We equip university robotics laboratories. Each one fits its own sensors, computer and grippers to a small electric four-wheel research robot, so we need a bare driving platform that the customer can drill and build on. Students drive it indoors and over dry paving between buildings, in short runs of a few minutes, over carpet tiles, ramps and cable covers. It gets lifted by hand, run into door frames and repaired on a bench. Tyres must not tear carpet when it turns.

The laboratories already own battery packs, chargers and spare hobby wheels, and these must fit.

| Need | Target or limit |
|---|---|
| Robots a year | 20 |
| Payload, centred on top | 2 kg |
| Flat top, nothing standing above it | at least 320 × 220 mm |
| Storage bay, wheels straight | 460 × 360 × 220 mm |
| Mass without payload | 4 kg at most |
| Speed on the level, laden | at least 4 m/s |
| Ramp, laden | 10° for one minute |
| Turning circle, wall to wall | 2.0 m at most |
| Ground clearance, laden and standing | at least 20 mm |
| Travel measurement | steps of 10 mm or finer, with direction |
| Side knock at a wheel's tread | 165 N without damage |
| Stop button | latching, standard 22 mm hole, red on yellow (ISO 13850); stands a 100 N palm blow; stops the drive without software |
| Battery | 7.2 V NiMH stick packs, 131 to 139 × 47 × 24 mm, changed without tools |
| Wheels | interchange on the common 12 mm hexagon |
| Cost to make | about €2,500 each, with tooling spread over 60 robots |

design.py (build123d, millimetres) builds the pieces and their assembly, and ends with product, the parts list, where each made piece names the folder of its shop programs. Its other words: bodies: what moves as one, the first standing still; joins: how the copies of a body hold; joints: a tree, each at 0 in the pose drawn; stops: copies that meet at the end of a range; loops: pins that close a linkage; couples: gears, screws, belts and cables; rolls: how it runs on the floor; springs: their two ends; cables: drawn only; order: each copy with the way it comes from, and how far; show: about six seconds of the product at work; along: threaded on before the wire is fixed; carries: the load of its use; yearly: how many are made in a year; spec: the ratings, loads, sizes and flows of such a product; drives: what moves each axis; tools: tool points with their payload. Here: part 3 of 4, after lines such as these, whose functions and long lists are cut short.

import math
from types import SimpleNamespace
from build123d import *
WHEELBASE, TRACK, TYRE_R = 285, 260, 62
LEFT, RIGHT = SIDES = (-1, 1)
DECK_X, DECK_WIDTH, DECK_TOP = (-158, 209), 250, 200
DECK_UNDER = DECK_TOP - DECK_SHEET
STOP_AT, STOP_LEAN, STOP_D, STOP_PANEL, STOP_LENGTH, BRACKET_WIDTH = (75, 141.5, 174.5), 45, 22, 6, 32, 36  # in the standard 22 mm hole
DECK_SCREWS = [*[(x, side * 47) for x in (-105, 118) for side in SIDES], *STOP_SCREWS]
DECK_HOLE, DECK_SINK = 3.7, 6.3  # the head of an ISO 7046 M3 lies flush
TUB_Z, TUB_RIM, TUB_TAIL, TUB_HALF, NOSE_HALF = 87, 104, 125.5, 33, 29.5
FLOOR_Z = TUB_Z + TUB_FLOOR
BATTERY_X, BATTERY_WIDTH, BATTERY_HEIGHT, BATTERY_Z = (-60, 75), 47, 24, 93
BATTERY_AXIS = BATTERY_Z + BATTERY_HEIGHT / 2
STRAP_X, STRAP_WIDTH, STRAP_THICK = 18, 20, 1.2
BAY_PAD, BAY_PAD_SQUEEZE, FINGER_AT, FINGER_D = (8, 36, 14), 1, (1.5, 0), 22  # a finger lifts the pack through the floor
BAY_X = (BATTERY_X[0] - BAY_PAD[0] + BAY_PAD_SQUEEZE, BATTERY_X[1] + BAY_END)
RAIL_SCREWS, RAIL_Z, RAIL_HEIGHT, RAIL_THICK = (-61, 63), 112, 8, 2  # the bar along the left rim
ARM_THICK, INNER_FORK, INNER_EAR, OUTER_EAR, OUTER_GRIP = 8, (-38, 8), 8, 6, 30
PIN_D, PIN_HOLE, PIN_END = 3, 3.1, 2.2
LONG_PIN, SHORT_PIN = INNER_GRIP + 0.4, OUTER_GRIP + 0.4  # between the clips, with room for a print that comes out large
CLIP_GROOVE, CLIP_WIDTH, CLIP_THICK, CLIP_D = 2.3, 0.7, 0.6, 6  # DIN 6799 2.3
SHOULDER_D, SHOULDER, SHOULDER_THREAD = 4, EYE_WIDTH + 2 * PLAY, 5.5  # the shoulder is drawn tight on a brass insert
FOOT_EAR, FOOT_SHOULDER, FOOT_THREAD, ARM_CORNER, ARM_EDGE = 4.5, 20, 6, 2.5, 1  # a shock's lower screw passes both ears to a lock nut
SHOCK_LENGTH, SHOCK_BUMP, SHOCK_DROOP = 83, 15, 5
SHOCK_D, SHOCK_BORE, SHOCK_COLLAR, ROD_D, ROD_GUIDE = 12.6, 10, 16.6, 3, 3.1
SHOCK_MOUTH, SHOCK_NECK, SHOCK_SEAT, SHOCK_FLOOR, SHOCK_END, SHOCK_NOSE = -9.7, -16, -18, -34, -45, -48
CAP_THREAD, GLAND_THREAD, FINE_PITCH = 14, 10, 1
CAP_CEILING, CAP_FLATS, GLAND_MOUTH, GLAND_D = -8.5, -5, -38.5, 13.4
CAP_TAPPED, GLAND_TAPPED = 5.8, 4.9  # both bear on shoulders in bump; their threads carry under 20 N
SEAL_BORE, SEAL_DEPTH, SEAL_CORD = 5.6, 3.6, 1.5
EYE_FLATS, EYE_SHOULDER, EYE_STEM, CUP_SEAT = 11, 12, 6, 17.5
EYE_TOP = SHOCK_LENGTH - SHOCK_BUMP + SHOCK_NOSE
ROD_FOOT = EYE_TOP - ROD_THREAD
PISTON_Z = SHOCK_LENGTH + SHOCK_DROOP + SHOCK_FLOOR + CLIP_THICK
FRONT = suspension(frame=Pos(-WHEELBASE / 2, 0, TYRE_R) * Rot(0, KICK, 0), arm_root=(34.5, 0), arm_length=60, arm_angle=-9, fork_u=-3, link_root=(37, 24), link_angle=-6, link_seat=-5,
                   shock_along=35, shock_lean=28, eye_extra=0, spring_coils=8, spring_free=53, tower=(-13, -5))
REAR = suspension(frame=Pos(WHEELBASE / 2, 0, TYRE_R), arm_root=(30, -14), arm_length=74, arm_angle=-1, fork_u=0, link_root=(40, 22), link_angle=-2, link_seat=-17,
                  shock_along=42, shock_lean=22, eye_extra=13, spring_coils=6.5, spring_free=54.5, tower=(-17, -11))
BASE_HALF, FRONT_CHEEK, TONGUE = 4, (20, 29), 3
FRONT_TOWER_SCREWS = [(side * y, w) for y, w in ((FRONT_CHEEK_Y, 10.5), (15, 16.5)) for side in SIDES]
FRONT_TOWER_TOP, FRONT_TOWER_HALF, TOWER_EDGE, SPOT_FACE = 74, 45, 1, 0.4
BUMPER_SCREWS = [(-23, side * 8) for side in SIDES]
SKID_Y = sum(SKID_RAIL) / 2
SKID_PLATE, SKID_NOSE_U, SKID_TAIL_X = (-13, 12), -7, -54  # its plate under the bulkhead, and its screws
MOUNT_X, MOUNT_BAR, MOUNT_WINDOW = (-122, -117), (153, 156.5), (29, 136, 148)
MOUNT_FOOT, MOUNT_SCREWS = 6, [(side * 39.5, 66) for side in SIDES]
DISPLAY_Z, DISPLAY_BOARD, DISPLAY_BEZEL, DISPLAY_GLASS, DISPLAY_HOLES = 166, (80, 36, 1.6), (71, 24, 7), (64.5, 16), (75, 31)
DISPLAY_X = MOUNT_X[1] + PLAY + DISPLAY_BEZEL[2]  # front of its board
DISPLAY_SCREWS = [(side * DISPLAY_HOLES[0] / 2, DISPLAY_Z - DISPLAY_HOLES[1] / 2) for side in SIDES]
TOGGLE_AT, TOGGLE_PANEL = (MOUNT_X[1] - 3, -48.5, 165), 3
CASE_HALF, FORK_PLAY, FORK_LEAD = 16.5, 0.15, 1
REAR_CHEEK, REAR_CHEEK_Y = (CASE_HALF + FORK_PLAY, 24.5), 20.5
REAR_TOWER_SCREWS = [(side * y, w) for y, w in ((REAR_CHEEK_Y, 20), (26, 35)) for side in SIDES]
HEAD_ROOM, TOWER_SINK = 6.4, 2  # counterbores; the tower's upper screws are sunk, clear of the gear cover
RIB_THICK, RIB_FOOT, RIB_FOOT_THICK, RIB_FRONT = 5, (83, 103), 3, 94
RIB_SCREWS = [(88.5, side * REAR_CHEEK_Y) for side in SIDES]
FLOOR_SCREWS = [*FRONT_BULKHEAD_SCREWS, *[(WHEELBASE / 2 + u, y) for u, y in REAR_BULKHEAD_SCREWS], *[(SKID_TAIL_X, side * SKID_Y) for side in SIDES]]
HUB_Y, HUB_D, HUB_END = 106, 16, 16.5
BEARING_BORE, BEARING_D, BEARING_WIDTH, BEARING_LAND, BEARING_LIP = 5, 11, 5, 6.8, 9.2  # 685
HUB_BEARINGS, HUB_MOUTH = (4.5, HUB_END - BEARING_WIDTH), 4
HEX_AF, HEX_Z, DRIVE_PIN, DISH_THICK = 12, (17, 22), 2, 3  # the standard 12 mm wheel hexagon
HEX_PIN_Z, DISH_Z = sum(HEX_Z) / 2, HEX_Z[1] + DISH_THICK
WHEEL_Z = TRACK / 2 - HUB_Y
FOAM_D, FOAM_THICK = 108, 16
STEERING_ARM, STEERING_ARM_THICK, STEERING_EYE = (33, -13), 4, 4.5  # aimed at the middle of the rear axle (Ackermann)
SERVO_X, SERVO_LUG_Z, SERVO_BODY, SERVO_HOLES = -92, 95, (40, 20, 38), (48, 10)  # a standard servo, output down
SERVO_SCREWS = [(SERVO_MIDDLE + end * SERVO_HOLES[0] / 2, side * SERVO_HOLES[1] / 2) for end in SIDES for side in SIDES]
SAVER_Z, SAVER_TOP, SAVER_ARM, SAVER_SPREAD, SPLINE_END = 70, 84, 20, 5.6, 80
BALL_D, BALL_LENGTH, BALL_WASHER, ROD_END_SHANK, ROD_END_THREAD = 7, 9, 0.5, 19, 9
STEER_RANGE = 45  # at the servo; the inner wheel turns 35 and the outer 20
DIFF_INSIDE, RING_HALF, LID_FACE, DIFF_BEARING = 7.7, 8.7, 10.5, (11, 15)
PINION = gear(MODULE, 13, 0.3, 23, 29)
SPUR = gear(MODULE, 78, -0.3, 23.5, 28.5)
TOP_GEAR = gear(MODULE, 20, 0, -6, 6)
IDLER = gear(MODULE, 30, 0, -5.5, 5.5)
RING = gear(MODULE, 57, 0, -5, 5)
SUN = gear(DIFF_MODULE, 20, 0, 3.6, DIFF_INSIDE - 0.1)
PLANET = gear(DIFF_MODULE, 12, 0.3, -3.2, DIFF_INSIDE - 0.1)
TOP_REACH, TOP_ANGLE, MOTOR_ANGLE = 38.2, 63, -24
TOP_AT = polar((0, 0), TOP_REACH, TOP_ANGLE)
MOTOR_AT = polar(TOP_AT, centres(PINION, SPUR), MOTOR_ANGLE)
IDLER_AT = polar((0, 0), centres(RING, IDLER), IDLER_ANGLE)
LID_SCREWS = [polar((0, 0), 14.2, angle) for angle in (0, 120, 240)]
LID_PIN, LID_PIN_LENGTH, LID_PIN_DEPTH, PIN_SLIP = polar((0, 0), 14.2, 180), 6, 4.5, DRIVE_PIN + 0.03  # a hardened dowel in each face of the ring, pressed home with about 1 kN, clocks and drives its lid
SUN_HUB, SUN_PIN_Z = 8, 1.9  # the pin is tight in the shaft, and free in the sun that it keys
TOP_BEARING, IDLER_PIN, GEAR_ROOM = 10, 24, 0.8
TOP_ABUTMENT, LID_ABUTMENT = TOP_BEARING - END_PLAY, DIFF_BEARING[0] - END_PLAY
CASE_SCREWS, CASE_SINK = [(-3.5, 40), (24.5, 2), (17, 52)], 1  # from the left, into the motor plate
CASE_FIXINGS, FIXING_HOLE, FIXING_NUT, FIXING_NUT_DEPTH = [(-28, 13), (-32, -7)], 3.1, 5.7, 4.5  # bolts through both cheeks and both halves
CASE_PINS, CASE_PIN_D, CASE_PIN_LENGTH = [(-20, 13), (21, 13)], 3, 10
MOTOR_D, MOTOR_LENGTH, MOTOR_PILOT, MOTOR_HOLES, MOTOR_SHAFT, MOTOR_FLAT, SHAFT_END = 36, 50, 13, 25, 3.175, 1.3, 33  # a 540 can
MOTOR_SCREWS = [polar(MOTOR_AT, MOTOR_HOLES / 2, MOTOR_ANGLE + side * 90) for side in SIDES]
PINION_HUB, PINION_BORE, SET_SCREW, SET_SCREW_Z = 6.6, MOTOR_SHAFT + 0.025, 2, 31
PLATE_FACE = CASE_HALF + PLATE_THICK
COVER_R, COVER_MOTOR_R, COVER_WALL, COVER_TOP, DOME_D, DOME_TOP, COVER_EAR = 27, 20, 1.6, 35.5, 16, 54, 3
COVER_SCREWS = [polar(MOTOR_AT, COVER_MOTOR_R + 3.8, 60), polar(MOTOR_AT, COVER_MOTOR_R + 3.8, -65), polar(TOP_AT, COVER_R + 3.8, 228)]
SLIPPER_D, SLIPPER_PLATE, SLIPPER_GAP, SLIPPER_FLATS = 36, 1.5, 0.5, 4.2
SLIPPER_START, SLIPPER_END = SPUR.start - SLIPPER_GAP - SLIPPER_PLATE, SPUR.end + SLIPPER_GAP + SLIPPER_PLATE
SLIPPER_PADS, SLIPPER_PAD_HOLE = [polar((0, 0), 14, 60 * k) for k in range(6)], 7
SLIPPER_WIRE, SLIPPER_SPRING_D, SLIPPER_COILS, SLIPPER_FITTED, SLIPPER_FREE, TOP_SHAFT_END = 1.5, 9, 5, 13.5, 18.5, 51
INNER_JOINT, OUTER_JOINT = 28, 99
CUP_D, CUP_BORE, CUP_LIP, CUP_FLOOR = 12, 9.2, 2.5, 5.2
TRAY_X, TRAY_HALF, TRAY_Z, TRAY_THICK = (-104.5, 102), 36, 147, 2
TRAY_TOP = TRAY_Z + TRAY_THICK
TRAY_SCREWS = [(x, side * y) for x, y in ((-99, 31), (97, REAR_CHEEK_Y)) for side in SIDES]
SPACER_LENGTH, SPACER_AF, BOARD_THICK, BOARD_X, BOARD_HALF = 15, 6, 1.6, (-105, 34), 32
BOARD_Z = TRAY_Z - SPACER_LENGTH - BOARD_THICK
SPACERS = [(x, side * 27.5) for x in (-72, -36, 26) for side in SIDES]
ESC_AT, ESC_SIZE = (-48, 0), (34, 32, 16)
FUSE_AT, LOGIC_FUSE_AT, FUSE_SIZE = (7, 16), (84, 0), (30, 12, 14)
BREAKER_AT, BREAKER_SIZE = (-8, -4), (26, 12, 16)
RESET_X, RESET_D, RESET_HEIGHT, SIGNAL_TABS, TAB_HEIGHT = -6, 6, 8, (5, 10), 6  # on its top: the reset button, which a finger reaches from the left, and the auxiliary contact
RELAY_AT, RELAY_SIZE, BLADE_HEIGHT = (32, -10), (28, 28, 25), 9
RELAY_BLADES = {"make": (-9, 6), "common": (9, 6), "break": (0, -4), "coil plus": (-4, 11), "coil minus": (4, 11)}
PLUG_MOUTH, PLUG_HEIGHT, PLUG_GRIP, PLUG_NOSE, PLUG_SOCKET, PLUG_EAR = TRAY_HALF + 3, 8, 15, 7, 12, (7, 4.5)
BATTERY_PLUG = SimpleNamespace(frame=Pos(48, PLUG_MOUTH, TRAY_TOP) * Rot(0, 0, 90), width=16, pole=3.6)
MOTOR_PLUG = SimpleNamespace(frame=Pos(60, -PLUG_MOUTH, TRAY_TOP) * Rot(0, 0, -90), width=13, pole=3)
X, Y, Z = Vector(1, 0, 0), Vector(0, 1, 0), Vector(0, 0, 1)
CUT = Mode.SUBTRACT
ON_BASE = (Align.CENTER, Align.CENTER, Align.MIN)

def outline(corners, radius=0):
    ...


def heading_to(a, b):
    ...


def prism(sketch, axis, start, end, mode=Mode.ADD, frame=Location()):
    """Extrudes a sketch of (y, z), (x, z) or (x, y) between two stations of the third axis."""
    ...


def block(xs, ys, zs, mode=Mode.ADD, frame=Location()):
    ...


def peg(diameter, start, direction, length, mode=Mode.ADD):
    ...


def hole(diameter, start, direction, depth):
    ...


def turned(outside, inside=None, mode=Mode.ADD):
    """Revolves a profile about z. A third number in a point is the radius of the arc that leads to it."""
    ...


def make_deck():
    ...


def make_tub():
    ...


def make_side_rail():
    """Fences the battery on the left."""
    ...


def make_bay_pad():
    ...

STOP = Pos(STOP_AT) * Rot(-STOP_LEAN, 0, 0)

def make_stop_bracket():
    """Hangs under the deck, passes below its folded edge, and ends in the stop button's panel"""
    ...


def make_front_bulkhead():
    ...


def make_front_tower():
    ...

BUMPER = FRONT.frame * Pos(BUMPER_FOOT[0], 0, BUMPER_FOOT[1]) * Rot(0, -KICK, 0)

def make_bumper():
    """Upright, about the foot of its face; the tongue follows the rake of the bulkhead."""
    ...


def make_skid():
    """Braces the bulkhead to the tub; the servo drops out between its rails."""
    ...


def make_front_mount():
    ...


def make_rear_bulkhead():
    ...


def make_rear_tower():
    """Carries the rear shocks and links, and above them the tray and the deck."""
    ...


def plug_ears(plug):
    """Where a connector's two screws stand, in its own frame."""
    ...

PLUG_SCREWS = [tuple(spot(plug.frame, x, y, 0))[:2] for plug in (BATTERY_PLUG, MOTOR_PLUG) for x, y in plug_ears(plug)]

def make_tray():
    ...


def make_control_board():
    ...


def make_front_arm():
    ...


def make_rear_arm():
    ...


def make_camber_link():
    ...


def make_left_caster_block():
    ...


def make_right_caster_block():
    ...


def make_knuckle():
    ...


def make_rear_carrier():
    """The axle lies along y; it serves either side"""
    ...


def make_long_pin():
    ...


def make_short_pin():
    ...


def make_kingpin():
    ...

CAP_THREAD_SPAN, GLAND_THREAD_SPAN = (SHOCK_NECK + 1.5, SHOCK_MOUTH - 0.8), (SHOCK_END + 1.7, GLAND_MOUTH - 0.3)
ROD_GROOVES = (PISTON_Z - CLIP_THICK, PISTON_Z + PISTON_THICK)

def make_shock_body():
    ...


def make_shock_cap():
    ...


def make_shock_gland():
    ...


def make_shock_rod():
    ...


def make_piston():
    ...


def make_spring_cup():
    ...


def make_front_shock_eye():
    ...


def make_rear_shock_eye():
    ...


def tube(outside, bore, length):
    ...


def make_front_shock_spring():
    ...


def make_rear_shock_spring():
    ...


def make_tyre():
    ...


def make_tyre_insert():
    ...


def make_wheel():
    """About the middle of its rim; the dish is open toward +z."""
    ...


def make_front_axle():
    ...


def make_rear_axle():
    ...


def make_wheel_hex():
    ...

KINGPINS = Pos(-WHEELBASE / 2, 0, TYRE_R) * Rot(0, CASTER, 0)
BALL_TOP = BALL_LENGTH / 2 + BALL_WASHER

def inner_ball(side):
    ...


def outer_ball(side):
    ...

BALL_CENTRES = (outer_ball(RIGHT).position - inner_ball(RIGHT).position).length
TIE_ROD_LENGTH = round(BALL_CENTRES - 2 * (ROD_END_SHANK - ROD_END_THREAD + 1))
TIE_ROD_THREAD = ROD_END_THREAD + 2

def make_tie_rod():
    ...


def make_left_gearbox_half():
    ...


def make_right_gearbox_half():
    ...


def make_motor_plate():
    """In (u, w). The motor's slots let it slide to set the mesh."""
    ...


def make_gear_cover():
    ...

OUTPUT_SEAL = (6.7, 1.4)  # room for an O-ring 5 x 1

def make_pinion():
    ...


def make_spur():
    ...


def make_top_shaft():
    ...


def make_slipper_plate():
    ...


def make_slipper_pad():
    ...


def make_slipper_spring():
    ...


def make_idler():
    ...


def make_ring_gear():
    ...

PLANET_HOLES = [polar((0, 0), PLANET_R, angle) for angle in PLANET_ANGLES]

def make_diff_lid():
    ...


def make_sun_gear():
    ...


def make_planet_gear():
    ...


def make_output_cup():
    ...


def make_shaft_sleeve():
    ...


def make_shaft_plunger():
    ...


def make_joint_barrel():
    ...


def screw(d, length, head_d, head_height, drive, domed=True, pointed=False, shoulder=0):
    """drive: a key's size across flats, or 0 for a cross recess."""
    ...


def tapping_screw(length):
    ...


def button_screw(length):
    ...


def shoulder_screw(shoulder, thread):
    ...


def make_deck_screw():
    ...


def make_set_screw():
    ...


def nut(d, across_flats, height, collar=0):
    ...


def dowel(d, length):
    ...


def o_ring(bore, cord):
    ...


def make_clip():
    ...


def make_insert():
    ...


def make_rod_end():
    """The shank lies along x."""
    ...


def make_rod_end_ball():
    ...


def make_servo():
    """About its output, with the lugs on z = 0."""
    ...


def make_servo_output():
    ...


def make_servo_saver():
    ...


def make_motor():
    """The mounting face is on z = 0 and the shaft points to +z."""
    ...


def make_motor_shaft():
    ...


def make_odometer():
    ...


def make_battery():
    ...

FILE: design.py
def make_strap():
    """Round the battery and the tub's floor, about the battery's axis."""
    half, top, bottom = BATTERY_WIDTH / 2, BATTERY_HEIGHT / 2, TUB_Z - BATTERY_AXIS
    with BuildPart() as strap:
        for grow, mode in ((STRAP_THICK, Mode.ADD), (0, CUT)):
            with BuildSketch(Plane.YZ):
                SlotOverall(2 * (half + grow), 2 * (top + grow))
                Rectangle(2 * (half + grow), grow - bottom, align=(Align.CENTER, Align.MAX))
            extrude(amount=STRAP_WIDTH / 2, both=True, mode=mode)
    return strap.part


def keyed_section(width, inset):
    """A connector's section as (y, z), with two corners cut off, so that it goes in one way only."""
    y, low, high = width / 2 - inset, inset, PLUG_HEIGHT - inset
    return outline([(-y, low + 1.5), (1.5 - y, low), (y, low), (y, high), (1.5 - y, high), (-y, high - 1.5)])


def connector_socket(plug):
    """The half on the tray: its pins stand back inside a shroud."""
    with BuildPart() as half:
        prism(keyed_section(plug.width, 0), "x", -PLUG_SOCKET, 0)
        block((-PLUG_SOCKET, PLUG_EAR[0] - PLUG_SOCKET), (-plug.width / 2 - PLUG_EAR[0], plug.width / 2 + PLUG_EAR[0]), (0, PLUG_EAR[1]))
        prism(keyed_section(plug.width, 1), "x", -PLUG_NOSE, 0, CUT)
        for x, y in plug_ears(plug):
            hole(3, (x, y, 0), Z, PLUG_EAR[1])
            peg(plug.pole - 0.4, (-PLUG_NOSE, math.copysign(plug.pole, y), PLUG_HEIGHT / 2), X, PLUG_NOSE - 1)
    return half.part


def connector_plug(plug):
    """The half on the leads: its contacts lie sunk in the nose."""
    with BuildPart() as half:
        prism(keyed_section(plug.width, 0), "x", 0, PLUG_GRIP)
        prism(keyed_section(plug.width, 1.05), "x", 0.1 - PLUG_NOSE, 0)
        for side in SIDES:
            hole(plug.pole - 0.4, (-PLUG_NOSE, side * plug.pole, PLUG_HEIGHT / 2), X, PLUG_NOSE + 1)
    return half.part


def make_relay():
    with BuildPart() as relay:
        Box(*RELAY_SIZE, align=ON_BASE)
        fillet(relay.edges().filter_by(Axis.Z), 2)
        with Locations(*[(x, y, RELAY_SIZE[2]) for x, y in RELAY_BLADES.values()]):
            Box(6.3, 0.8, BLADE_HEIGHT, align=ON_BASE)
    return relay.part


def make_breaker():
    with BuildPart() as breaker:
        Box(*BREAKER_SIZE, align=ON_BASE)
        fillet(breaker.edges().filter_by(Axis.Z), 2)
        peg(RESET_D + 3.5, (RESET_X, 0, BREAKER_SIZE[2]), Z, RESET_HEIGHT / 2)
        peg(RESET_D, (RESET_X, 0, BREAKER_SIZE[2]), Z, RESET_HEIGHT)
        with Locations(*[(x, 0, BREAKER_SIZE[2]) for x in SIGNAL_TABS]):
            Box(0.5, 2.8, TAB_HEIGHT, align=ON_BASE)
    return breaker.part


def make_speed_controller():
    length, width, height = ESC_SIZE
    with BuildPart() as esc:
        Box(length, width, height, align=ON_BASE)
        with Locations((0, 0, height)), GridLocations(0, 4, 1, 7):
            Box(length - 6, 1.5, 6, align=ON_BASE)
    return esc.part


def make_fuse_holder():
    length, width, height = FUSE_SIZE
    with BuildPart() as holder:
        Box(length, width, height, align=ON_BASE)
        with Locations((0, 0, height)):
            Box(19, 5, 7, align=ON_BASE)
    return holder.part


def make_stop_switch():
    """The panel's face is z = 0, with the button on +z and the nut behind the panel."""
    with BuildPart() as switch:
        turned([(STOP_D - 1, -STOP_LENGTH), (STOP_D - 1, -STOP_PANEL - 6), (STOP_D, -STOP_PANEL - 6), (STOP_D, 0), (28, 0), (28, 3), (14, 3), (14, 8), (30, 8), (30, 12), (20, 15)])
    return switch.part


def make_toggle_switch():
    with BuildPart() as switch:
        turned([(6, -TOGGLE_PANEL), (6, 5), (2.7, 5), (3.3, 13.5), (1.5, 14.7)])
        block((-6.5, 6.5), (-4, 4), (-13, -TOGGLE_PANEL))
        with Locations((0, 0, -18)), GridLocations(8, 0, 2, 1):
            Box(2, 0.8, 5, align=ON_BASE)
    return switch.part


def make_display_board():
    """A 16 x 2 module with holes on 75 x 31; its front is z = 0."""
    width, height, thick = DISPLAY_BOARD
    with BuildPart() as board:
        block((-width / 2, width / 2), (-height / 2, height / 2), (-thick, 0))
        block((-width / 2 + 1, -width / 2 + 4), (-12, 12), (-thick - 2.5, -thick))
        with GridLocations(*DISPLAY_HOLES, 2, 2):
            Hole(1.4)
    return board.part


def make_display_bezel():
    with BuildPart() as bezel:
        Box(*DISPLAY_BEZEL, align=ON_BASE)
        fillet(bezel.faces().sort_by(Axis.Z)[-1].edges(), 0.6)
        Box(*DISPLAY_GLASS, DISPLAY_BEZEL[2], align=ON_BASE, mode=CUT)
        start, end = DISPLAY_BEZEL[0] / 2, DISPLAY_BOARD[0] / 2
        prism(outline([(start, -7), (end, -5), (end, 5), (start, 7)]), "z", 0, 4)  # the backlight's tab, and its two pins
        for side in SIDES:
            peg(1.5, ((start + end) / 2, side * 2.5, 0), Z, 4.6)
    return bezel.part


def make_display_glass():
    with BuildPart() as glass:
        Box(*DISPLAY_GLASS, DISPLAY_BEZEL[2] - 0.6, align=ON_BASE)
    return glass.part


# ---- Where the copies sit. Corners count 1 to 4: front left, front right, rear left, rear right

CORNERS = [(axle, side) for axle in (FRONT, REAR) for side in SIDES]
CORNER_NAMES = ["front left", "front right", "rear left", "rear right"]
FORWARD, REARWARD, DOWNWARD = Rot(0, -90, 0), Rot(0, 90, 0), Rot(180, 0, 0)


def outward(side):
    return Rot(-90 * side, 0, 0)


def at_pivot(axle, side, point, u):
    return axle.frame * Pos(u, side * point[0], point[1])


def reaching(axle, side, root, angle, u=0):
    return at_pivot(axle, side, root, u) * Rot(angle if side == RIGHT else 180 - angle, 0, 0)


def meshed(wheel, phase, other, start, end):
    """The turn of a gear at end that meshes with a wheel at start."""
    line = heading_to(start, end)
    pitch = 360 / other.teeth
    return (line + 180 + (line - phase) * wheel.teeth / other.teeth) % pitch - pitch / 2


def gear_shaft(centre, phase=0, side=RIGHT):
    return REAR.frame * Pos(centre[0], 0, centre[1]) * Rot(0, -phase, 0) * outward(side)


IDLER_PHASE = meshed(RING, 0, IDLER, (0, 0), IDLER_AT)
TOP_PHASE = meshed(IDLER, IDLER_PHASE, TOP_GEAR, IDLER_AT, TOP_AT)
PINION_PHASE = meshed(SPUR, TOP_PHASE, PINION, TOP_AT, MOTOR_AT)
LEAD_PHASE = meshed(SUN, 0, PLANET, (0, 0), PLANET_HOLES[0])
MATE_PHASE = meshed(PLANET, LEAD_PHASE, PLANET, PLANET_HOLES[0], PLANET_HOLES[1])
SUN_PHASE = {RIGHT: 0, LEFT: meshed(PLANET, MATE_PHASE, SUN, PLANET_HOLES[1], (0, 0))}

ARMS = [reaching(axle, side, axle.arm_root, axle.arm_angle) for axle, side in CORNERS]
LINKS = [reaching(axle, side, axle.link_root, axle.link_angle, axle.link_u) for axle, side in CORNERS]
SHOCK_FEET = [at_pivot(axle, side, axle.shock_foot, axle.shock_u) * Rot(side * axle.shock_lean, 0, 0) for axle, side in CORNERS]
SHOCK_RODS = [foot * Pos(0, 0, axle.eye_extra) for foot, (axle, _) in zip(SHOCK_FEET, CORNERS)]
SHOCK_HEADS = [rod * Pos(0, 0, SHOCK_LENGTH) for rod in SHOCK_RODS]
INNER_PINS = [at_pivot(axle, side, axle.arm_root, sum(INNER_FORK) / 2) * REARWARD for axle, side in CORNERS]
OUTER_PINS = [at_pivot(axle, side, axle.arm_end, axle.fork_u) * REARWARD for axle, side in CORNERS]
KING_PINS = [KINGPINS * Pos(0, side * HUB_Y, 0) for side in SIDES]
PIN_GRIPS = [*[(pin, LONG_PIN) for pin in INNER_PINS], *[(pin, SHORT_PIN) for pin in OUTER_PINS + KING_PINS]]
PIN_CLIPS = [pin * Pos(0, 0, end * (grip + CLIP_WIDTH) / 2 - CLIP_THICK / 2) for pin, grip in PIN_GRIPS for end in SIDES]
ROD_CLIPS = [rod * Pos(0, 0, z) for rod in SHOCK_RODS for z in ROD_GROOVES]
LINK_ROOT_SCREWS = [at_pivot(axle, side, axle.link_root, axle.link_u + SHOULDER / 2) * REARWARD for axle, side in CORNERS]
LINK_END_SCREWS = [at_pivot(axle, side, axle.link_end, axle.link_u) * (REARWARD if axle is FRONT else FORWARD) * Pos(0, 0, SHOULDER / 2) for axle, side in CORNERS]
SHOCK_HEAD_SCREWS = [head * FORWARD * Pos(0, 0, SHOULDER / 2) for head in SHOCK_HEADS]
PIVOT_SCREWS = LINK_ROOT_SCREWS + LINK_END_SCREWS + SHOCK_HEAD_SCREWS
SHOCK_FOOT_SCREWS = [foot * FORWARD * Pos(0, 0, SHOULDER / 2 + FOOT_EAR) for foot in SHOCK_FEET]
SHOCK_FOOT_NUTS = [place * DOWNWARD * Pos(0, 0, FOOT_SHOULDER) for place in SHOCK_FOOT_SCREWS]
OUTPUTS = [gear_shaft((0, 0), SUN_PHASE[side], side) for side in SIDES]
HUBS = [*[Pos(-WHEELBASE / 2, side * HUB_Y, TYRE_R) * outward(side) for side in SIDES], *[output * Pos(0, 0, HUB_Y) for output in OUTPUTS]]
TYRES = [Pos(hub.position.X, side * TRACK / 2, TYRE_R) * outward(RIGHT) for hub, (_, side) in zip(HUBS, CORNERS)]
SLEEVES = [output * Pos(0, 0, INNER_JOINT) for output in OUTPUTS]
PLUNGERS = [output * Pos(0, 0, OUTER_JOINT) * DOWNWARD for output in OUTPUTS]
LIDS = [gear_shaft((0, 0), 0, side) for side in SIDES]
PLANETS = [gear_shaft(centre, phase, side) for centre, phase, side in zip(PLANET_HOLES, (LEAD_PHASE, MATE_PHASE) * 2, (RIGHT, LEFT) * 2)]
IDLER_SHAFT, TOP_SHAFT, MOTOR_SPINDLE = gear_shaft(IDLER_AT, IDLER_PHASE), gear_shaft(TOP_AT, TOP_PHASE), gear_shaft(MOTOR_AT, PINION_PHASE)
MOTOR_CAN = gear_shaft(MOTOR_AT, MOTOR_ANGLE) * Pos(0, 0, CASE_HALF)
BEARINGS = [*[hub * Pos(0, 0, z) for hub in HUBS for z in HUB_BEARINGS], *[IDLER_SHAFT * Pos(0, 0, z) for z in (IDLER.start, IDLER.end - BEARING_WIDTH)],
            *[TOP_SHAFT * Pos(0, 0, z) for z in (-TOP_ABUTMENT - BEARING_WIDTH, TOP_ABUTMENT, SPUR.start)]]
BALLS = [ball(side) for side in SIDES for ball in (inner_ball, outer_ball)]

DISPLAY = Plane((DISPLAY_X, 0, DISPLAY_Z), x_dir=-Y, z_dir=-X).location


def rod_end(ball, other):
    along = (other.position - ball.position).normalized()
    return Plane(ball.position, x_dir=along, z_dir=Z - along * along.Z).location


ROD_ENDS = [rod_end(BALLS[k], BALLS[k ^ 1]) for k in range(4)]
TIE_RODS = [end * Pos(BALL_CENTRES / 2, 0, 0) * REARWARD for end in ROD_ENDS[::2]]
CROSS_PINS = [output * Pos(0, 0, z) * FORWARD * Pos(0, 0, -CUP_D / 2) for z in (INNER_JOINT, OUTER_JOINT) for output in OUTPUTS]
SUN_PINS = [output * Pos(0, 0, SUN_PIN_Z) * REARWARD * Pos(0, 0, -SUN_HUB / 2) for output in OUTPUTS]
HEX_PINS = [hub * Pos(0, 0, HEX_PIN_Z) * REARWARD * Pos(0, 0, -5) for hub in HUBS]
SHORT_SCREWS = [*[Pos(x, y, FLOOR_Z) for x, y in FLOOR_SCREWS],  # 1 to 4 front bulkhead, 5 to 8 rear bulkhead, 9 and 10 skid
                *[FRONT.frame * Pos(u, y, -BASE_HALF - TONGUE) * DOWNWARD for u, y in (*[(SKID_NOSE_U, side * SKID_Y) for side in SIDES], *BUMPER_SCREWS)],  # 11 to 14
                *[Pos(x, y, SERVO_LUG_Z) * DOWNWARD for x, y in SERVO_SCREWS],  # 15 to 18
                *[Pos(x, y, TRAY_TOP) for x, y in TRAY_SCREWS],  # 19 to 22
                *[Pos(x, -TUB_HALF - RAIL_THICK, RAIL_Z) * outward(LEFT) for x in RAIL_SCREWS]]  # 23 and 24
MIDDLE_SCREWS = [*[REAR.frame * Pos(REAR.tower[1] - sink, y, w) * REARWARD for (y, w), sink in zip(REAR_TOWER_SCREWS, (0, 0, TOWER_SINK, TOWER_SINK))],  # 1 to 4
                 *[FRONT.frame * Pos(FRONT.tower[1] + MOUNT_FOOT, y, w) * REARWARD for y, w in MOUNT_SCREWS],  # 5 and 6
                 *[Pos(x, y, FLOOR_Z + RIB_FOOT_THICK) for x, y in RIB_SCREWS]]  # 7 and 8
LONG_SCREWS = [FRONT.frame * Pos(FRONT.tower[0] + SPOT_FACE, y, w) * FORWARD for y, w in FRONT_TOWER_SCREWS]
FIXINGS = [gear_shaft(at, 0, LEFT) * Pos(0, 0, REAR_CHEEK[1]) for at in CASE_FIXINGS]
BUTTON_SCREWS = [*[gear_shaft(at) * Pos(0, 0, PLATE_FACE) for at in MOTOR_SCREWS],  # 1 and 2
                 *[gear_shaft(at) * Pos(0, 0, PLATE_FACE + COVER_EAR) for at in COVER_SCREWS],  # 3 to 5
                 Pos(SERVO_X, 0, SPLINE_END - 2) * DOWNWARD,  # 6
                 *[Pos(x, y, TRAY_Z) * DOWNWARD for x, y in PLUG_SCREWS]]  # 7 to 10
SPACER_SCREWS = [*[Pos(x, y, TRAY_TOP) for x, y in SPACERS], *[Pos(x, y, BOARD_Z) * DOWNWARD for x, y in SPACERS]]

if __name__ == "__main__":
    short_screw, middle_screw, long_screw = [tapping_screw(length) for length in (9.5, 13, 16)]
    button, spacer_screw, ball_screw, case_screw = [button_screw(length) for length in (6, 8, 18, 35)]
    fixing_bolt = screw(3, 50, 5.5, 3, 2.5, domed=False)
    pivot_screw, foot_screw, washer = shoulder_screw(SHOULDER, SHOULDER_THREAD), shoulder_screw(FOOT_SHOULDER, FOOT_THREAD), tube(7, 3.2, BALL_WASHER)
    lid_screw, display_screw, deck_screw = screw(2, 6, 3.8, 2, 1.5, domed=False), screw(2.5, 16, 4.7, 1.4, 1.5), make_deck_screw()
    axle_nut, small_nut, jam_nut, display_nut, insert, clip = nut(4, 7, 3.2, 1.8), nut(3, 5.5, 2.4, 1.6), nut(3, 5.5, 1.5), nut(2.5, 5, 2), make_insert(), make_clip()
    inner_ring, outer_ring, diff_inner, diff_outer = tube(6.9, 5, 5), tube(11, 7.3, 5), tube(11.6, 10, 4), tube(15, 11.9, 4)
    hex_pin, cross_pin, sun_pin, lid_pin, case_pin = *[dowel(DRIVE_PIN, length) for length in (10, 12, 8, LID_PIN_LENGTH)], dowel(CASE_PIN_D, CASE_PIN_LENGTH)
    rod_seal, cap_seal, output_seal, spacer = o_ring(3, SEAL_CORD), o_ring(10, SEAL_CORD), o_ring(5, 1), nut(3, SPACER_AF, SPACER_LENGTH)
    front_arm, rear_arm, link, knuckle, carrier = make_front_arm(), make_rear_arm(), make_camber_link(), make_knuckle(), make_rear_carrier()
    long_pin, short_pin, kingpin, tie_rod, eye, ball = make_long_pin(), make_short_pin(), make_kingpin(), make_tie_rod(), make_rod_end(), make_rod_end_ball()
    shock_body, shock_cap, gland, shock_rod, piston = make_shock_body(), make_shock_cap(), make_shock_gland(), make_shock_rod(), make_piston()
    front_spring, rear_spring = make_front_shock_spring(), make_rear_shock_spring()
    spring_cup, front_eye, rear_eye = make_spring_cup(), make_front_shock_eye(), make_rear_shock_eye()
    tyre, foam, wheel, wheel_hex, front_axle, rear_axle = make_tyre(), make_tyre_insert(), make_wheel(), make_wheel_hex(), make_front_axle(), make_rear_axle()
    lid, sun, planet, output_cup, slipper_plate, slipper_pad = make_diff_lid(), make_sun_gear(), make_planet_gear(), make_output_cup(), make_slipper_plate(), make_slipper_pad()
    sleeve, plunger, barrel = make_shaft_sleeve(), make_shaft_plunger(), make_joint_barrel()

    assembly = Compound(children=[
        Location() * make_tub(),  # Tub-1
        Pos(sum(RAIL_SCREWS) / 2, -TUB_HALF, RAIL_Z) * outward(LEFT) * make_side_rail(),  # Side rail-1
        Pos(sum(DECK_X) / 2, 0, DECK_UNDER) * make_deck(),  # Deck-1
        FRONT.frame * make_front_bulkhead(),  # Front bulkhead-1
        FRONT.frame * make_front_tower(),  # Front tower-1
        BUMPER * make_bumper(),  # Bumper-1
        Location() * make_skid(),  # Skid-1
        Location() * make_front_mount(),  # Front mount-1
        REAR.frame * make_rear_bulkhead(),  # Rear bulkhead-1
        REAR.frame * make_rear_tower(),  # Rear tower-1
        *[place * front_arm for place in ARMS[:2]],  # Front arm
        *[place * rear_arm for place in ARMS[2:]],  # Rear arm
        *[place * link for place in LINKS],  # Camber link
        FRONT.frame * Pos(0, -HUB_Y, 0) * make_left_caster_block(),  # Left caster block-1
        FRONT.frame * Pos(0, HUB_Y, 0) * make_right_caster_block(),  # Right caster block-1
        *[place * outward(side) * knuckle for place, side in zip(KING_PINS, SIDES)],  # Knuckle
        *[REAR.frame * Rot(0, 0, 90 - 90 * side) * Pos(0, HUB_Y, 0) * carrier for side in SIDES],  # Rear carrier
        *[place * long_pin for place in INNER_PINS],  # Long pin
        *[place * short_pin for place in OUTER_PINS],  # Short pin
        *[place * kingpin for place in KING_PINS],  # Kingpin
        *[place * clip for place in PIN_CLIPS + ROD_CLIPS],  # Clip
        *[place * pivot_screw for place in PIVOT_SCREWS],  # Pivot screw
        *[place * Pos(0, 0, -SHOULDER) * insert for place in PIVOT_SCREWS],  # Pivot insert
        *[place * foot_screw for place in SHOCK_FOOT_SCREWS],  # Shock foot screw
        *[place * small_nut for place in SHOCK_FOOT_NUTS],  # Shock foot nut
        *[place * shock_body for place in SHOCK_HEADS],  # Shock body
        *[place * shock_cap for place in SHOCK_HEADS],  # Shock cap
        *[place * gland for place in SHOCK_HEADS],  # Shock gland
        *[place * Pos(0, 0, (CAP_CEILING + SHOCK_MOUTH) / 2) * cap_seal for place in SHOCK_HEADS],  # Cap seal
        *[place * Pos(0, 0, SHOCK_END + share * SEAL_DEPTH) * rod_seal for place in SHOCK_HEADS for share in (0.75, 0.25)],  # Rod seal
        *[place * shock_rod for place in SHOCK_RODS],  # Shock rod
        *[place * Pos(0, 0, PISTON_Z) * piston for place in SHOCK_RODS],  # Piston
        *[place * spring_cup for place in SHOCK_RODS],  # Spring cup
        *[place * Pos(0, 0, CUP_SEAT) * front_spring for place in SHOCK_RODS[:2]],  # Front shock spring
        *[place * Pos(0, 0, CUP_SEAT) * rear_spring for place in SHOCK_RODS[2:]],  # Rear shock spring
        *[place * front_eye for place in SHOCK_FEET[:2]],  # Front shock eye
        *[place * rear_eye for place in SHOCK_FEET[2:]],  # Rear shock eye
        *[place * front_axle for place in HUBS[:2]],  # Front axle
        *[place * rear_axle for place in HUBS[2:]],  # Rear axle
        *[place * inner_ring for place in BEARINGS],  # Bearing inner ring
        *[place * outer_ring for place in BEARINGS],  # Bearing outer ring
        *[place * Rot(0, 0, 90) * wheel_hex for place in HUBS],  # Wheel hex
        *[place * hex_pin for place in HEX_PINS],  # Hex pin
        *[place * Pos(0, 0, WHEEL_Z) * Rot(0, 0, 90) * wheel for place in HUBS],  # Wheel
        *[place * tyre for place in TYRES],  # Tyre
        *[place * Pos(0, 0, z) * foam for place in TYRES for z in (-FOAM_THICK, 0)],  # Tyre insert
        *[place * axle_nut for place in (*[hub * Pos(0, 0, DISH_Z) for hub in HUBS], TOP_SHAFT * Pos(0, 0, SLIPPER_END + SLIPPER_FITTED + 0.8))],  # Lock nut
        Pos(SERVO_X, 0, SERVO_LUG_Z) * make_servo(),  # Servo-1
        Pos(SERVO_X, 0, SPLINE_END) * make_servo_output(),  # Servo output-1
        Pos(SERVO_X, 0, SAVER_Z) * make_servo_saver(),  # Servo saver-1
        *[place * tie_rod for place in TIE_RODS],  # Tie rod
        *[place * eye for place in ROD_ENDS],  # Rod end
        *[place * Pos(ROD_END_SHANK, 0, 0) * REARWARD * jam_nut for place in ROD_ENDS],  # Jam nut
        *[place * ball for place in BALLS],  # Rod end ball
        *[place * Pos(0, 0, BALL_LENGTH / 2) * washer for place in BALLS],  # Ball washer
        *[place * Pos(0, 0, BALL_TOP + STEERING_ARM_THICK) * ball_screw for place in BALLS],  # Ball screw
        *[place * DOWNWARD * Pos(0, 0, BALL_LENGTH / 2) * small_nut for place in BALLS],  # Ball nut
        REAR.frame * make_left_gearbox_half(),  # Left gearbox half-1
        REAR.frame * make_right_gearbox_half(),  # Right gearbox half-1
        *[gear_shaft(at) * Pos(0, 0, -CASE_PIN_LENGTH / 2) * case_pin for at in CASE_PINS],  # Case pin
        REAR.frame * Pos(0, PLATE_FACE, 0) * outward(LEFT) * make_motor_plate(),  # Motor plate-1
        REAR.frame * make_gear_cover(),  # Gear cover-1
        REAR.frame * make_odometer(),  # Odometer-1
        MOTOR_CAN * make_motor(),  # Motor-1
        MOTOR_SPINDLE * Pos(0, 0, CASE_HALF) * make_motor_shaft(),  # Motor shaft-1
        MOTOR_SPINDLE * make_pinion(),  # Pinion-1
        MOTOR_SPINDLE * Pos(MOTOR_FLAT + 3, 0, SET_SCREW_Z) * REARWARD * make_set_screw(),  # Set screw-1
        TOP_SHAFT * make_top_shaft(),  # Top shaft-1
        TOP_SHAFT * make_spur(),  # Spur-1
        *[TOP_SHAFT * Pos(0, 0, z) * slipper_plate for z in (SLIPPER_START, SLIPPER_END - SLIPPER_PLATE)],  # Slipper plate
        *[TOP_SHAFT * Pos(x, y, SPUR.start - SLIPPER_GAP) * slipper_pad for x, y in SLIPPER_PADS],  # Slipper pad
        TOP_SHAFT * Pos(0, 0, SLIPPER_END) * make_slipper_spring(),  # Slipper spring-1
        TOP_SHAFT * Pos(0, 0, SLIPPER_END + SLIPPER_FITTED) * tube(9, 4.3, 0.8),  # Slipper washer-1
        IDLER_SHAFT * make_idler(),  # Idler-1
        IDLER_SHAFT * Pos(0, 0, -IDLER_PIN / 2) * dowel(BEARING_BORE, IDLER_PIN),  # Idler pin-1
        LIDS[1] * make_ring_gear(),  # Ring gear-1
        *[place * Pos(*LID_PIN, RING_HALF - LID_PIN_DEPTH) * lid_pin for place in LIDS],  # Lid pin
        *[place * lid for place in LIDS],  # Diff lid
        *[place * Pos(x, y, LID_FACE) * lid_screw for place in LIDS for x, y in LID_SCREWS],  # Lid screw
        *[place * Pos(0, 0, LID_ABUTMENT) * diff_inner for place in LIDS],  # Diff bearing inner ring
        *[place * Pos(0, 0, LID_ABUTMENT) * diff_outer for place in LIDS],  # Diff bearing outer ring
        *[place * Pos(0, 0, DIFF_BEARING[1] - OUTPUT_SEAL[1] / 2) * output_seal for place in LIDS],  # Output seal
        *[place * planet for place in PLANETS],  # Planet gear
        *[place * sun for place in OUTPUTS],  # Sun gear
        *[place * sun_pin for place in SUN_PINS],  # Sun pin
        *[place * output_cup for place in OUTPUTS],  # Output cup
        *[place * sleeve for place in SLEEVES],  # Shaft sleeve
        *[place * plunger for place in PLUNGERS],  # Shaft plunger
        *[place * outward(RIGHT) * barrel for place in SLEEVES + PLUNGERS],  # Joint barrel
        *[place * cross_pin for place in CROSS_PINS],  # Cross pin
        Pos(sum(BATTERY_X) / 2, 0, BATTERY_AXIS) * make_battery(),  # Battery-1
        Pos(STRAP_X, 0, BATTERY_AXIS) * make_strap(),  # Battery strap-1
        Pos(BAY_X[0], 0, FLOOR_Z + BAY_PAD[2] / 2) * REARWARD * make_bay_pad(),  # Bay pad-1
        BATTERY_PLUG.frame * connector_plug(BATTERY_PLUG),  # Battery plug-1
        BATTERY_PLUG.frame * connector_socket(BATTERY_PLUG),  # Battery socket-1
        MOTOR_PLUG.frame * connector_plug(MOTOR_PLUG),  # Motor plug-1
        MOTOR_PLUG.frame * connector_socket(MOTOR_PLUG),  # Motor socket-1
        Pos(0, 0, TRAY_Z) * make_tray(),  # Tray-1
        Pos(0, 0, BOARD_Z) * make_control_board(),  # Control board-1
        *[Pos(x, y, TRAY_Z - SPACER_LENGTH) * spacer for x, y in SPACERS],  # Spacer
        Pos(*ESC_AT, TRAY_TOP) * make_speed_controller(),  # Speed controller-1
        Pos(*FUSE_AT, TRAY_TOP) * make_fuse_holder(),  # Fuse holder-1
        Pos(*LOGIC_FUSE_AT, TRAY_TOP) * Rot(0, 0, 90) * make_fuse_holder(),  # Logic fuse holder-1
        Pos(*BREAKER_AT, TRAY_TOP) * make_breaker(),  # Motor breaker-1
        Pos(*RELAY_AT, TRAY_TOP) * make_relay(),  # Motor relay-1
        Location() * make_stop_bracket(),  # Stop bracket-1
        STOP * make_stop_switch(),  # Stop switch-1
        STOP * Pos(0, 0, -STOP_PANEL) * DOWNWARD * nut(STOP_D, 25, 3),  # Stop switch nut-1
        Pos(TOGGLE_AT) * FORWARD * make_toggle_switch(),  # Logic switch-1
        Pos(TOGGLE_AT) * FORWARD * nut(6, 8, 1.6),  # Logic switch nut-1
        DISPLAY * make_display_board(),  # Display board-1
        DISPLAY * make_display_bezel(),  # Display bezel-1
        DISPLAY * make_display_glass(),  # Display glass-1
        *[Pos(MOUNT_X[0], y, z) * FORWARD * display_screw for y, z in DISPLAY_SCREWS],  # Display screw
        *[Pos(DISPLAY_X + DISPLAY_BOARD[2], y, z) * REARWARD * display_nut for y, z in DISPLAY_SCREWS],  # Display nut
        *[Pos(x, y, DECK_UNDER) * insert for x, y in DECK_SCREWS],  # Deck insert
        *[Pos(x, y, DECK_TOP) * deck_screw for x, y in DECK_SCREWS],  # Deck screw
        *[place * short_screw for place in SHORT_SCREWS],  # Short screw
        *[place * middle_screw for place in MIDDLE_SCREWS],  # Middle screw
        *[place * long_screw for place in LONG_SCREWS],  # Long screw
        *[gear_shaft(at, 0, LEFT) * Pos(0, 0, CASE_HALF - CASE_SINK) * case_screw for at in CASE_SCREWS],  # Case screw
        *[place * Pos(0, 0, BALL_WASHER) * fixing_bolt for place in FIXINGS],  # Gearbox bolt
        *[place * washer for place in FIXINGS],  # Gearbox washer
        *[gear_shaft(at) * Pos(0, 0, REAR_CHEEK[1] - FIXING_NUT_DEPTH) * small_nut for at in CASE_FIXINGS],  # Gearbox nut
        *[place * button for place in BUTTON_SCREWS],  # Button screw
        *[place * spacer_screw for place in SPACER_SCREWS],  # Spacer screw
    ])

# ---- The product


def xyz(vector):
    return [round(value, 4) for value in Vector(vector)]


def copies(name, *numbers):
    return [f"{name}-{number}" for number in numbers]


def run(name, first, last):
    return copies(name, *range(first, last + 1))


def bearing(number, kind="Bearing"):
    return [f"{kind} inner ring-{number}", f"{kind} outer ring-{number}"]


def thread(male, d, pitch, start, end):
    return {"male": male, "d": d, "pitch": pitch, "from": xyz(start), "to": xyz(end)}


def axial_thread(male, d, pitch, span):
    return thread(male, d, pitch, Z * span[0], Z * span[1])


def made(material, finish, *names, **more):
    return {name: {"folder": name.lower().replace(" ", "_"), "material": material, "finish": finish, **more} for name in names}


def bought(what, finish, material, grams, **more):
    return {"bought": what, "finish": finish, "material": material, "grams": grams, **more}


MOTOR_NAME = "brushed DC motor, 540 can, 27 turns, 7.2 V, 15000 rpm, 0.2 N m stalled"
SERVO_NAME = "steering servo, standard size, metal gears, 6 V, 1 N m, 0.18 s per 60 degrees, its lead crimped to a 3-pole JST XH plug"
DISPLAY_NAME = "LCD module 16 x 2, HD44780, 5 V"
ROD_END_NAME = "ball rod end, M3, with hollow ball"
STOP_NAME = "latching emergency stop switch, 22 mm, one break contact, 24 V 10 A, with nut"
PLUG_NAME = "keyed battery connector, 2 poles, 60 A, with shrouded pins on the panel half"
MOTOR_PLUG_NAME = "keyed motor connector, 2 poles, 45 A, with shrouded pins on the panel half"
DIFF_BEARING_NAME = "ball bearing 6700-ZZ, 10 x 15 x 4"
TOGGLE_NAME = "miniature toggle switch, 6 mm bush, 28 V 3 A, with nut"
STEEL = "alloy steel 42CrMo4"  # as sold, about 30 HRC; the top gear's greased flanks bear 290 MPa at rated torque and 700 as the slipper gives
CASE_STEEL = "case-hardening steel 16MnCr5"  # 58 HRC; the differential's flanks bear 575 MPa at rated torque, 1150 at the peak and 1390 as the slipper gives
STAINLESS, STAINLESS_304, SPRING_STRIP = "stainless steel 303", "stainless steel 304", "stainless spring steel 301"
ALLOY, ACETAL, NYLON, BRASS, LAMINATE = "aluminium 6061-T6", "acetal (POM)", "PA6", "brass C360", "phenolic laminate"

pieces = {
    **made("PETG", "black plastic", "Tub", "Front bulkhead", "Front tower", "Bumper", "Skid", "Front mount", "Rear bulkhead", "Rear tower", "Camber link",
           "Left caster block", "Right caster block", "Rear carrier"),
    **made(NYLON, "black plastic", "Front arm", "Rear arm", "Knuckle"),
    **made("PETG", "#e8c020 plastic", "Stop bracket"),
    **made("ASA", "black plastic", "Left gearbox half", "Right gearbox half", "Gear cover"),
    **made(NYLON, "#f4f1de plastic", "Wheel"),
    **made("rubber NR", "black rubber", "Tyre"),
    **made("foam", "grey foam", "Tyre insert", "Bay pad"),
    **made("aluminium 5052-H32", "aluminium", "Deck", "Side rail"),
    **made(LAMINATE, "#a88f3c plastic", "Tray"),
    **made("FR4", "green plastic", "Control board"),
    **made(STAINLESS, "stainless steel", "Long pin", "Short pin"),
    **made(STAINLESS_304, "stainless steel", "Tie rod", threads=[axial_thread(True, PIN_D, 0.5, (end * TIE_ROD_LENGTH / 2, end * (TIE_ROD_LENGTH / 2 - TIE_ROD_THREAD))) for end in SIDES]),
    **made(STAINLESS, "stainless steel", "Shock rod", threads=[axial_thread(True, ROD_D, 0.5, (ROD_FOOT, EYE_TOP))]),
    **made(ALLOY, "#1c1c1c anodised aluminium", "Shock body", threads=[axial_thread(True, CAP_THREAD, FINE_PITCH, CAP_THREAD_SPAN), axial_thread(True, GLAND_THREAD, FINE_PITCH, GLAND_THREAD_SPAN)]),
    **made(ACETAL, "black plastic", "Shock cap", threads=[axial_thread(False, CAP_THREAD, FINE_PITCH, (SHOCK_NECK, SHOCK_NECK + CAP_TAPPED))]),
    **made(ACETAL, "black plastic", "Shock gland", threads=[axial_thread(False, GLAND_THREAD, FINE_PITCH, (GLAND_MOUTH, GLAND_MOUTH - GLAND_TAPPED))]),
    **{name: piece for axle, kind in ((FRONT, "Front"), (REAR, "Rear")) for name, piece in made(
        ACETAL, "black plastic", f"{kind} shock eye", threads=[axial_thread(False, ROD_D, 0.5, (EYE_TOP + axle.eye_extra, ROD_FOOT + axle.eye_extra - 1))]).items()},
    **made(ACETAL, "black plastic", "Spring cup", "Spur"),
    **made(ACETAL, "white plastic", "Piston"),
    **made("spring steel", "blackened steel", "Front shock spring", "Rear shock spring", "Slipper spring"),
    **made(STEEL, "blackened steel", "Front axle", "Rear axle", "Top shaft", "Output cup", "Shaft sleeve", "Shaft plunger", "Ring gear", "Idler", "Pinion", "Joint barrel", "Kingpin"),
    **made(CASE_STEEL, "blackened steel", "Sun gear", "Planet gear"),
    **made(BRASS, "brass", "Diff lid"),
    **made(ALLOY, "aluminium", "Wheel hex"),
    **made(ALLOY, "#1c1c1c anodised aluminium", "Motor plate"),
    **made(SPRING_STRIP, "stainless steel", "Slipper plate"),
    **made(LAMINATE, "#7a5228 plastic", "Slipper pad"),
    **{name: {"bought": size} for name, size in {
        "Cap seal": "ORING 10x1.5", "Rod seal": "ORING 3x1.5", "Output seal": "ORING 5x1", "Bearing inner ring": "BEARING 685", "Bearing outer ring": "BEARING 685",
        "Hex pin": "ISO2338 2x10", "Case pin": "ISO2338 3x10", "Idler pin": "ISO2338 5x24", "Lock nut": "ISO10511 M4",
        "Ball screw": "ISO7380 M3x18", "Ball washer": "ISO7089 M3", "Ball nut": "ISO10511 M3", "Jam nut": "ISO4035 M3", "Set screw": "ISO4026 M2x3", "Slipper washer": "ISO7089 M4", "Lid screw": "ISO4762 M2x6",
        "Display nut": "ISO4032 M2.5", "Deck insert": "INSERT M3x6", "Short screw": "TAPPING 2.9x9.5", "Middle screw": "TAPPING 2.9x13",
        "Long screw": "TAPPING 2.9x16", "Button screw": "ISO7380 M3x6", "Spacer screw": "ISO7380 M3x8", "Pivot insert": "INSERT M3x6",
        "Shock foot nut": "ISO10511 M3", "Gearbox washer": "ISO7089 M3", "Gearbox nut": "ISO10511 M3"}.items()},
    **{name: {"bought": size, "finish": "zinc steel"} for name, size in {
        "Clip": "DIN6799 2.3", "Display screw": "ISO7380 M2.5x16", "Case screw": "ISO7380 M3x35", "Gearbox bolt": "ISO4762 M3x50"}.items()},
    **{name: bought(f"hardened dowel pin ISO 8734 2 x {length}", "steel", "bearing steel 100Cr6", grams) for name, length, grams in (("Cross pin", 12, 0.3), ("Sun pin", 8, 0.2), ("Lid pin", LID_PIN_LENGTH, 0.15))},
    "Pivot screw": bought("shoulder screw 4 x 5.5, M3 x 5.5", "blackened steel", "steel", 1.3, threads=[axial_thread(True, 3, 0.5, (-SHOULDER, -SHOULDER - SHOULDER_THREAD))]),
    "Shock foot screw": bought("shoulder screw 4 x 20, M3 x 6", "zinc steel", "steel", 2.7, threads=[axial_thread(True, 3, 0.5, (-FOOT_SHOULDER, -FOOT_SHOULDER - FOOT_THREAD))]),
    "Deck screw": bought("countersunk screw ISO 7046 M3 x 8", "stainless steel", "stainless steel", 0.5, threads=[axial_thread(True, 3, 0.5, ((3 - DECK_SINK) / 2, -8))]),
    "Diff bearing inner ring": bought(DIFF_BEARING_NAME, "steel", "steel", 0.7),
    "Diff bearing outer ring": bought(DIFF_BEARING_NAME, "steel", "steel", 1.2),
    "Rod end": bought(ROD_END_NAME, "black plastic", "PA6", 0.5, threads=[thread(False, PIN_D, 0.5, X * ROD_END_SHANK, X * (ROD_END_SHANK - ROD_END_THREAD))]),
    "Rod end ball": bought(ROD_END_NAME, "steel", "steel", 1.2),
    "Servo": bought(SERVO_NAME, "black plastic", "PA6", 52),
    "Servo output": bought(SERVO_NAME, "brass", "brass", 3, threads=[axial_thread(False, 3, 0.5, (0, 7))]),
    "Servo saver": bought("sprung servo saver, 25-tooth spline", "black plastic", "acetal (POM)", 7),
    "Motor": bought(MOTOR_NAME, "zinc steel", "steel", 160, threads=[thread(False, 3, 0.5, Y * side * MOTOR_HOLES / 2, Y * side * MOTOR_HOLES / 2 - Z * 5) for side in SIDES]),
    "Motor shaft": bought(MOTOR_NAME, "steel", "steel", 4),
    "Odometer": bought("magnetic gear-tooth sensor, 6 mm, 5 V, two channels in quadrature, 4 wires", "black plastic", "PBT", 3),
    "Battery": bought("NiMH stick pack, 6 sub-C cells, 7.2 V, 3000 mAh", "#a9a898 plastic", "battery", 350),
    "Battery strap": bought("hook-and-loop strap, 20 mm", "black fabric", "fabric", 4, flexible=True),
    **{f"{kind} {half}": bought(name, "black plastic", "PA6", 4, threads=[thread(False, 3, 0.5, (x, y, 0), (x, y, PLUG_EAR[1])) for x, y in plug_ears(plug) if half == "socket"])
       for kind, name, plug in (("Battery", PLUG_NAME, BATTERY_PLUG), ("Motor", MOTOR_PLUG_NAME, MOTOR_PLUG)) for half in ("plug", "socket")},
    "Spacer": bought("nylon hexagon spacer M3 x 15", "#efe6b8 plastic", "PA6", 0.4, threads=[axial_thread(False, 3, 0.5, (0, SPACER_LENGTH))]),
    "Speed controller": bought("brushed motor speed controller, 7.2 V 60 A, reversing, with brake, a current limit set to 30 A and a 6 V 3 A servo supply, its signal lead crimped to a 4-pole JST XH plug", "black plastic", "ABS", 50),
    "Fuse holder": bought("in-line blade fuse holder with 30 A fuse", "black plastic", "PA6", 12),
    "Logic fuse holder": bought("in-line blade fuse holder with 2 A fuse", "black plastic", "PA6", 12),
    "Motor breaker": bought("thermal circuit breaker, 12 A, 28 V, trip-free, push to reset, with a 1 A auxiliary contact that opens as it trips", "black plastic", "PA6", 18),
    "Motor relay": bought("power relay, one changeover contact, 14 V 60 A, coil 6 V 0.27 A", "black plastic", "PBT", 38),
    "Stop switch": bought(STOP_NAME, "red plastic", "PA6", 22, threads=[axial_thread(True, STOP_D, 1, (0, -12))]),
    "Stop switch nut": bought(STOP_NAME, "black plastic", "PA6", 1, threads=[axial_thread(False, STOP_D, 1, (0, 3))]),

    "Logic switch": bought(TOGGLE_NAME, "chrome", "steel", 4, threads=[axial_thread(True, 6, 0.75, (5, -TOGGLE_PANEL))]),
    "Logic switch nut": bought(TOGGLE_NAME, "chrome", "brass", 0.4, threads=[axial_thread(False, 6, 0.75, (0, 1.6))]),
    "Display board": bought(DISPLAY_NAME, "#12904c plastic", "FR4", 13),
    "Display bezel": bought(DISPLAY_NAME, "#f0f0ec paint", "steel", 8),
    "Display glass": bought(DISPLAY_NAME, "#a4d840 plastic", "glass", 14),
}

bodies = {"chassis": ["Tub-1"]}
joints, loops, stops, springs, joins, couples = [], [], [], [], [], []


def joint(name, kind, on, members, at, axis, **more):
    """A body, and the joint of the same name that carries it."""
    bodies[name] = members
    joints.append({"name": name, "type": kind, "on": on, "moves": name, "at": xyz(at.position), "axis": xyz(axis), **more})


def loop(first, second, at, axis, **more):
    loops.append({"between": [first, second], "at": xyz(at.position), "axis": xyz(axis), **more})


def arm_turn(axle, closing):
    """How far an arm has risen when its shock is shorter by closing."""
    reach, length = math.dist(axle.arm_root, axle.shock_head), SHOCK_LENGTH + axle.eye_extra
    opening = [math.degrees(math.acos((reach**2 + axle.shock_along**2 - span**2) / (2 * reach * axle.shock_along))) for span in (length, length - closing)]
    return math.trunc(10 * (opening[0] - opening[1])) / 10


def pin_with_clips(number):
    pin = f"Long pin-{number}" if number <= 4 else f"Short pin-{number - 4}" if number <= 8 else f"Kingpin-{number - 8}"
    return [pin, *copies("Clip", 2 * number - 1, 2 * number)]


def of_corner(k, name):
    """The copy of a piece that differs between front and rear."""
    return f"Front {name}-{k}" if k <= 2 else f"Rear {name}-{k - 2}"


UPRIGHTS = ["Left caster block-1", "Right caster block-1", "Rear carrier-1", "Rear carrier-2"]
HUB_HOUSINGS = ["Knuckle-1", "Knuckle-2", "Rear carrier-1", "Rear carrier-2"]
INSERTS = {"Front tower-1": copies("Pivot insert", 1, 2, 9, 10), "Rear tower-1": [*copies("Pivot insert", 3, 4, 11, 12), *run("Deck insert", 3, 4)],
           "Front mount-1": run("Deck insert", 1, 2), "Stop bracket-1": run("Deck insert", 5, 6), **{upright: [f"Pivot insert-{k}"] for k, upright in enumerate(UPRIGHTS, 5)}}
TAPED = ["Speed controller-1", "Fuse holder-1", "Logic fuse holder-1", "Motor breaker-1", "Motor relay-1"]

joint("steering", "hinge", "chassis", ["Servo output-1", "Servo saver-1", "Button screw-6", *[f"{name}-{k}" for name in ("Rod end ball", "Ball washer", "Ball screw", "Ball nut") for k in (1, 3)]],
      Pos(SERVO_X, 0, SPLINE_END), Z, range=[-STEER_RANGE, STEER_RANGE])
joint("drive", "hinge", "chassis", ["Ring gear-1", *run("Lid pin", 1, 2), *run("Diff lid", 1, 2), *run("Lid screw", 1, 6), *run("Diff bearing inner ring", 1, 2), *run("Output seal", 1, 2)], REAR.frame, -Y)
joint("idler", "hinge", "chassis", ["Idler-1", *run("Bearing outer ring", 9, 10)], IDLER_SHAFT, -Y)
joint("top shaft", "hinge", "chassis", ["Top shaft-1", "Spur-1", *run("Slipper plate", 1, 2), *run("Slipper pad", 1, 6), "Slipper spring-1", "Slipper washer-1", "Lock nut-5",
                                        *run("Bearing inner ring", 11, 12), *bearing(13)], TOP_SHAFT, -Y)
joint("motor", "hinge", "chassis", ["Motor shaft-1", "Pinion-1", "Set screw-1"], MOTOR_SPINDLE, -Y)
for k, place in enumerate(PLANETS, 1):
    joint(f"planet {k}", "hinge", "drive", [f"Planet gear-{k}"], place, -Y)
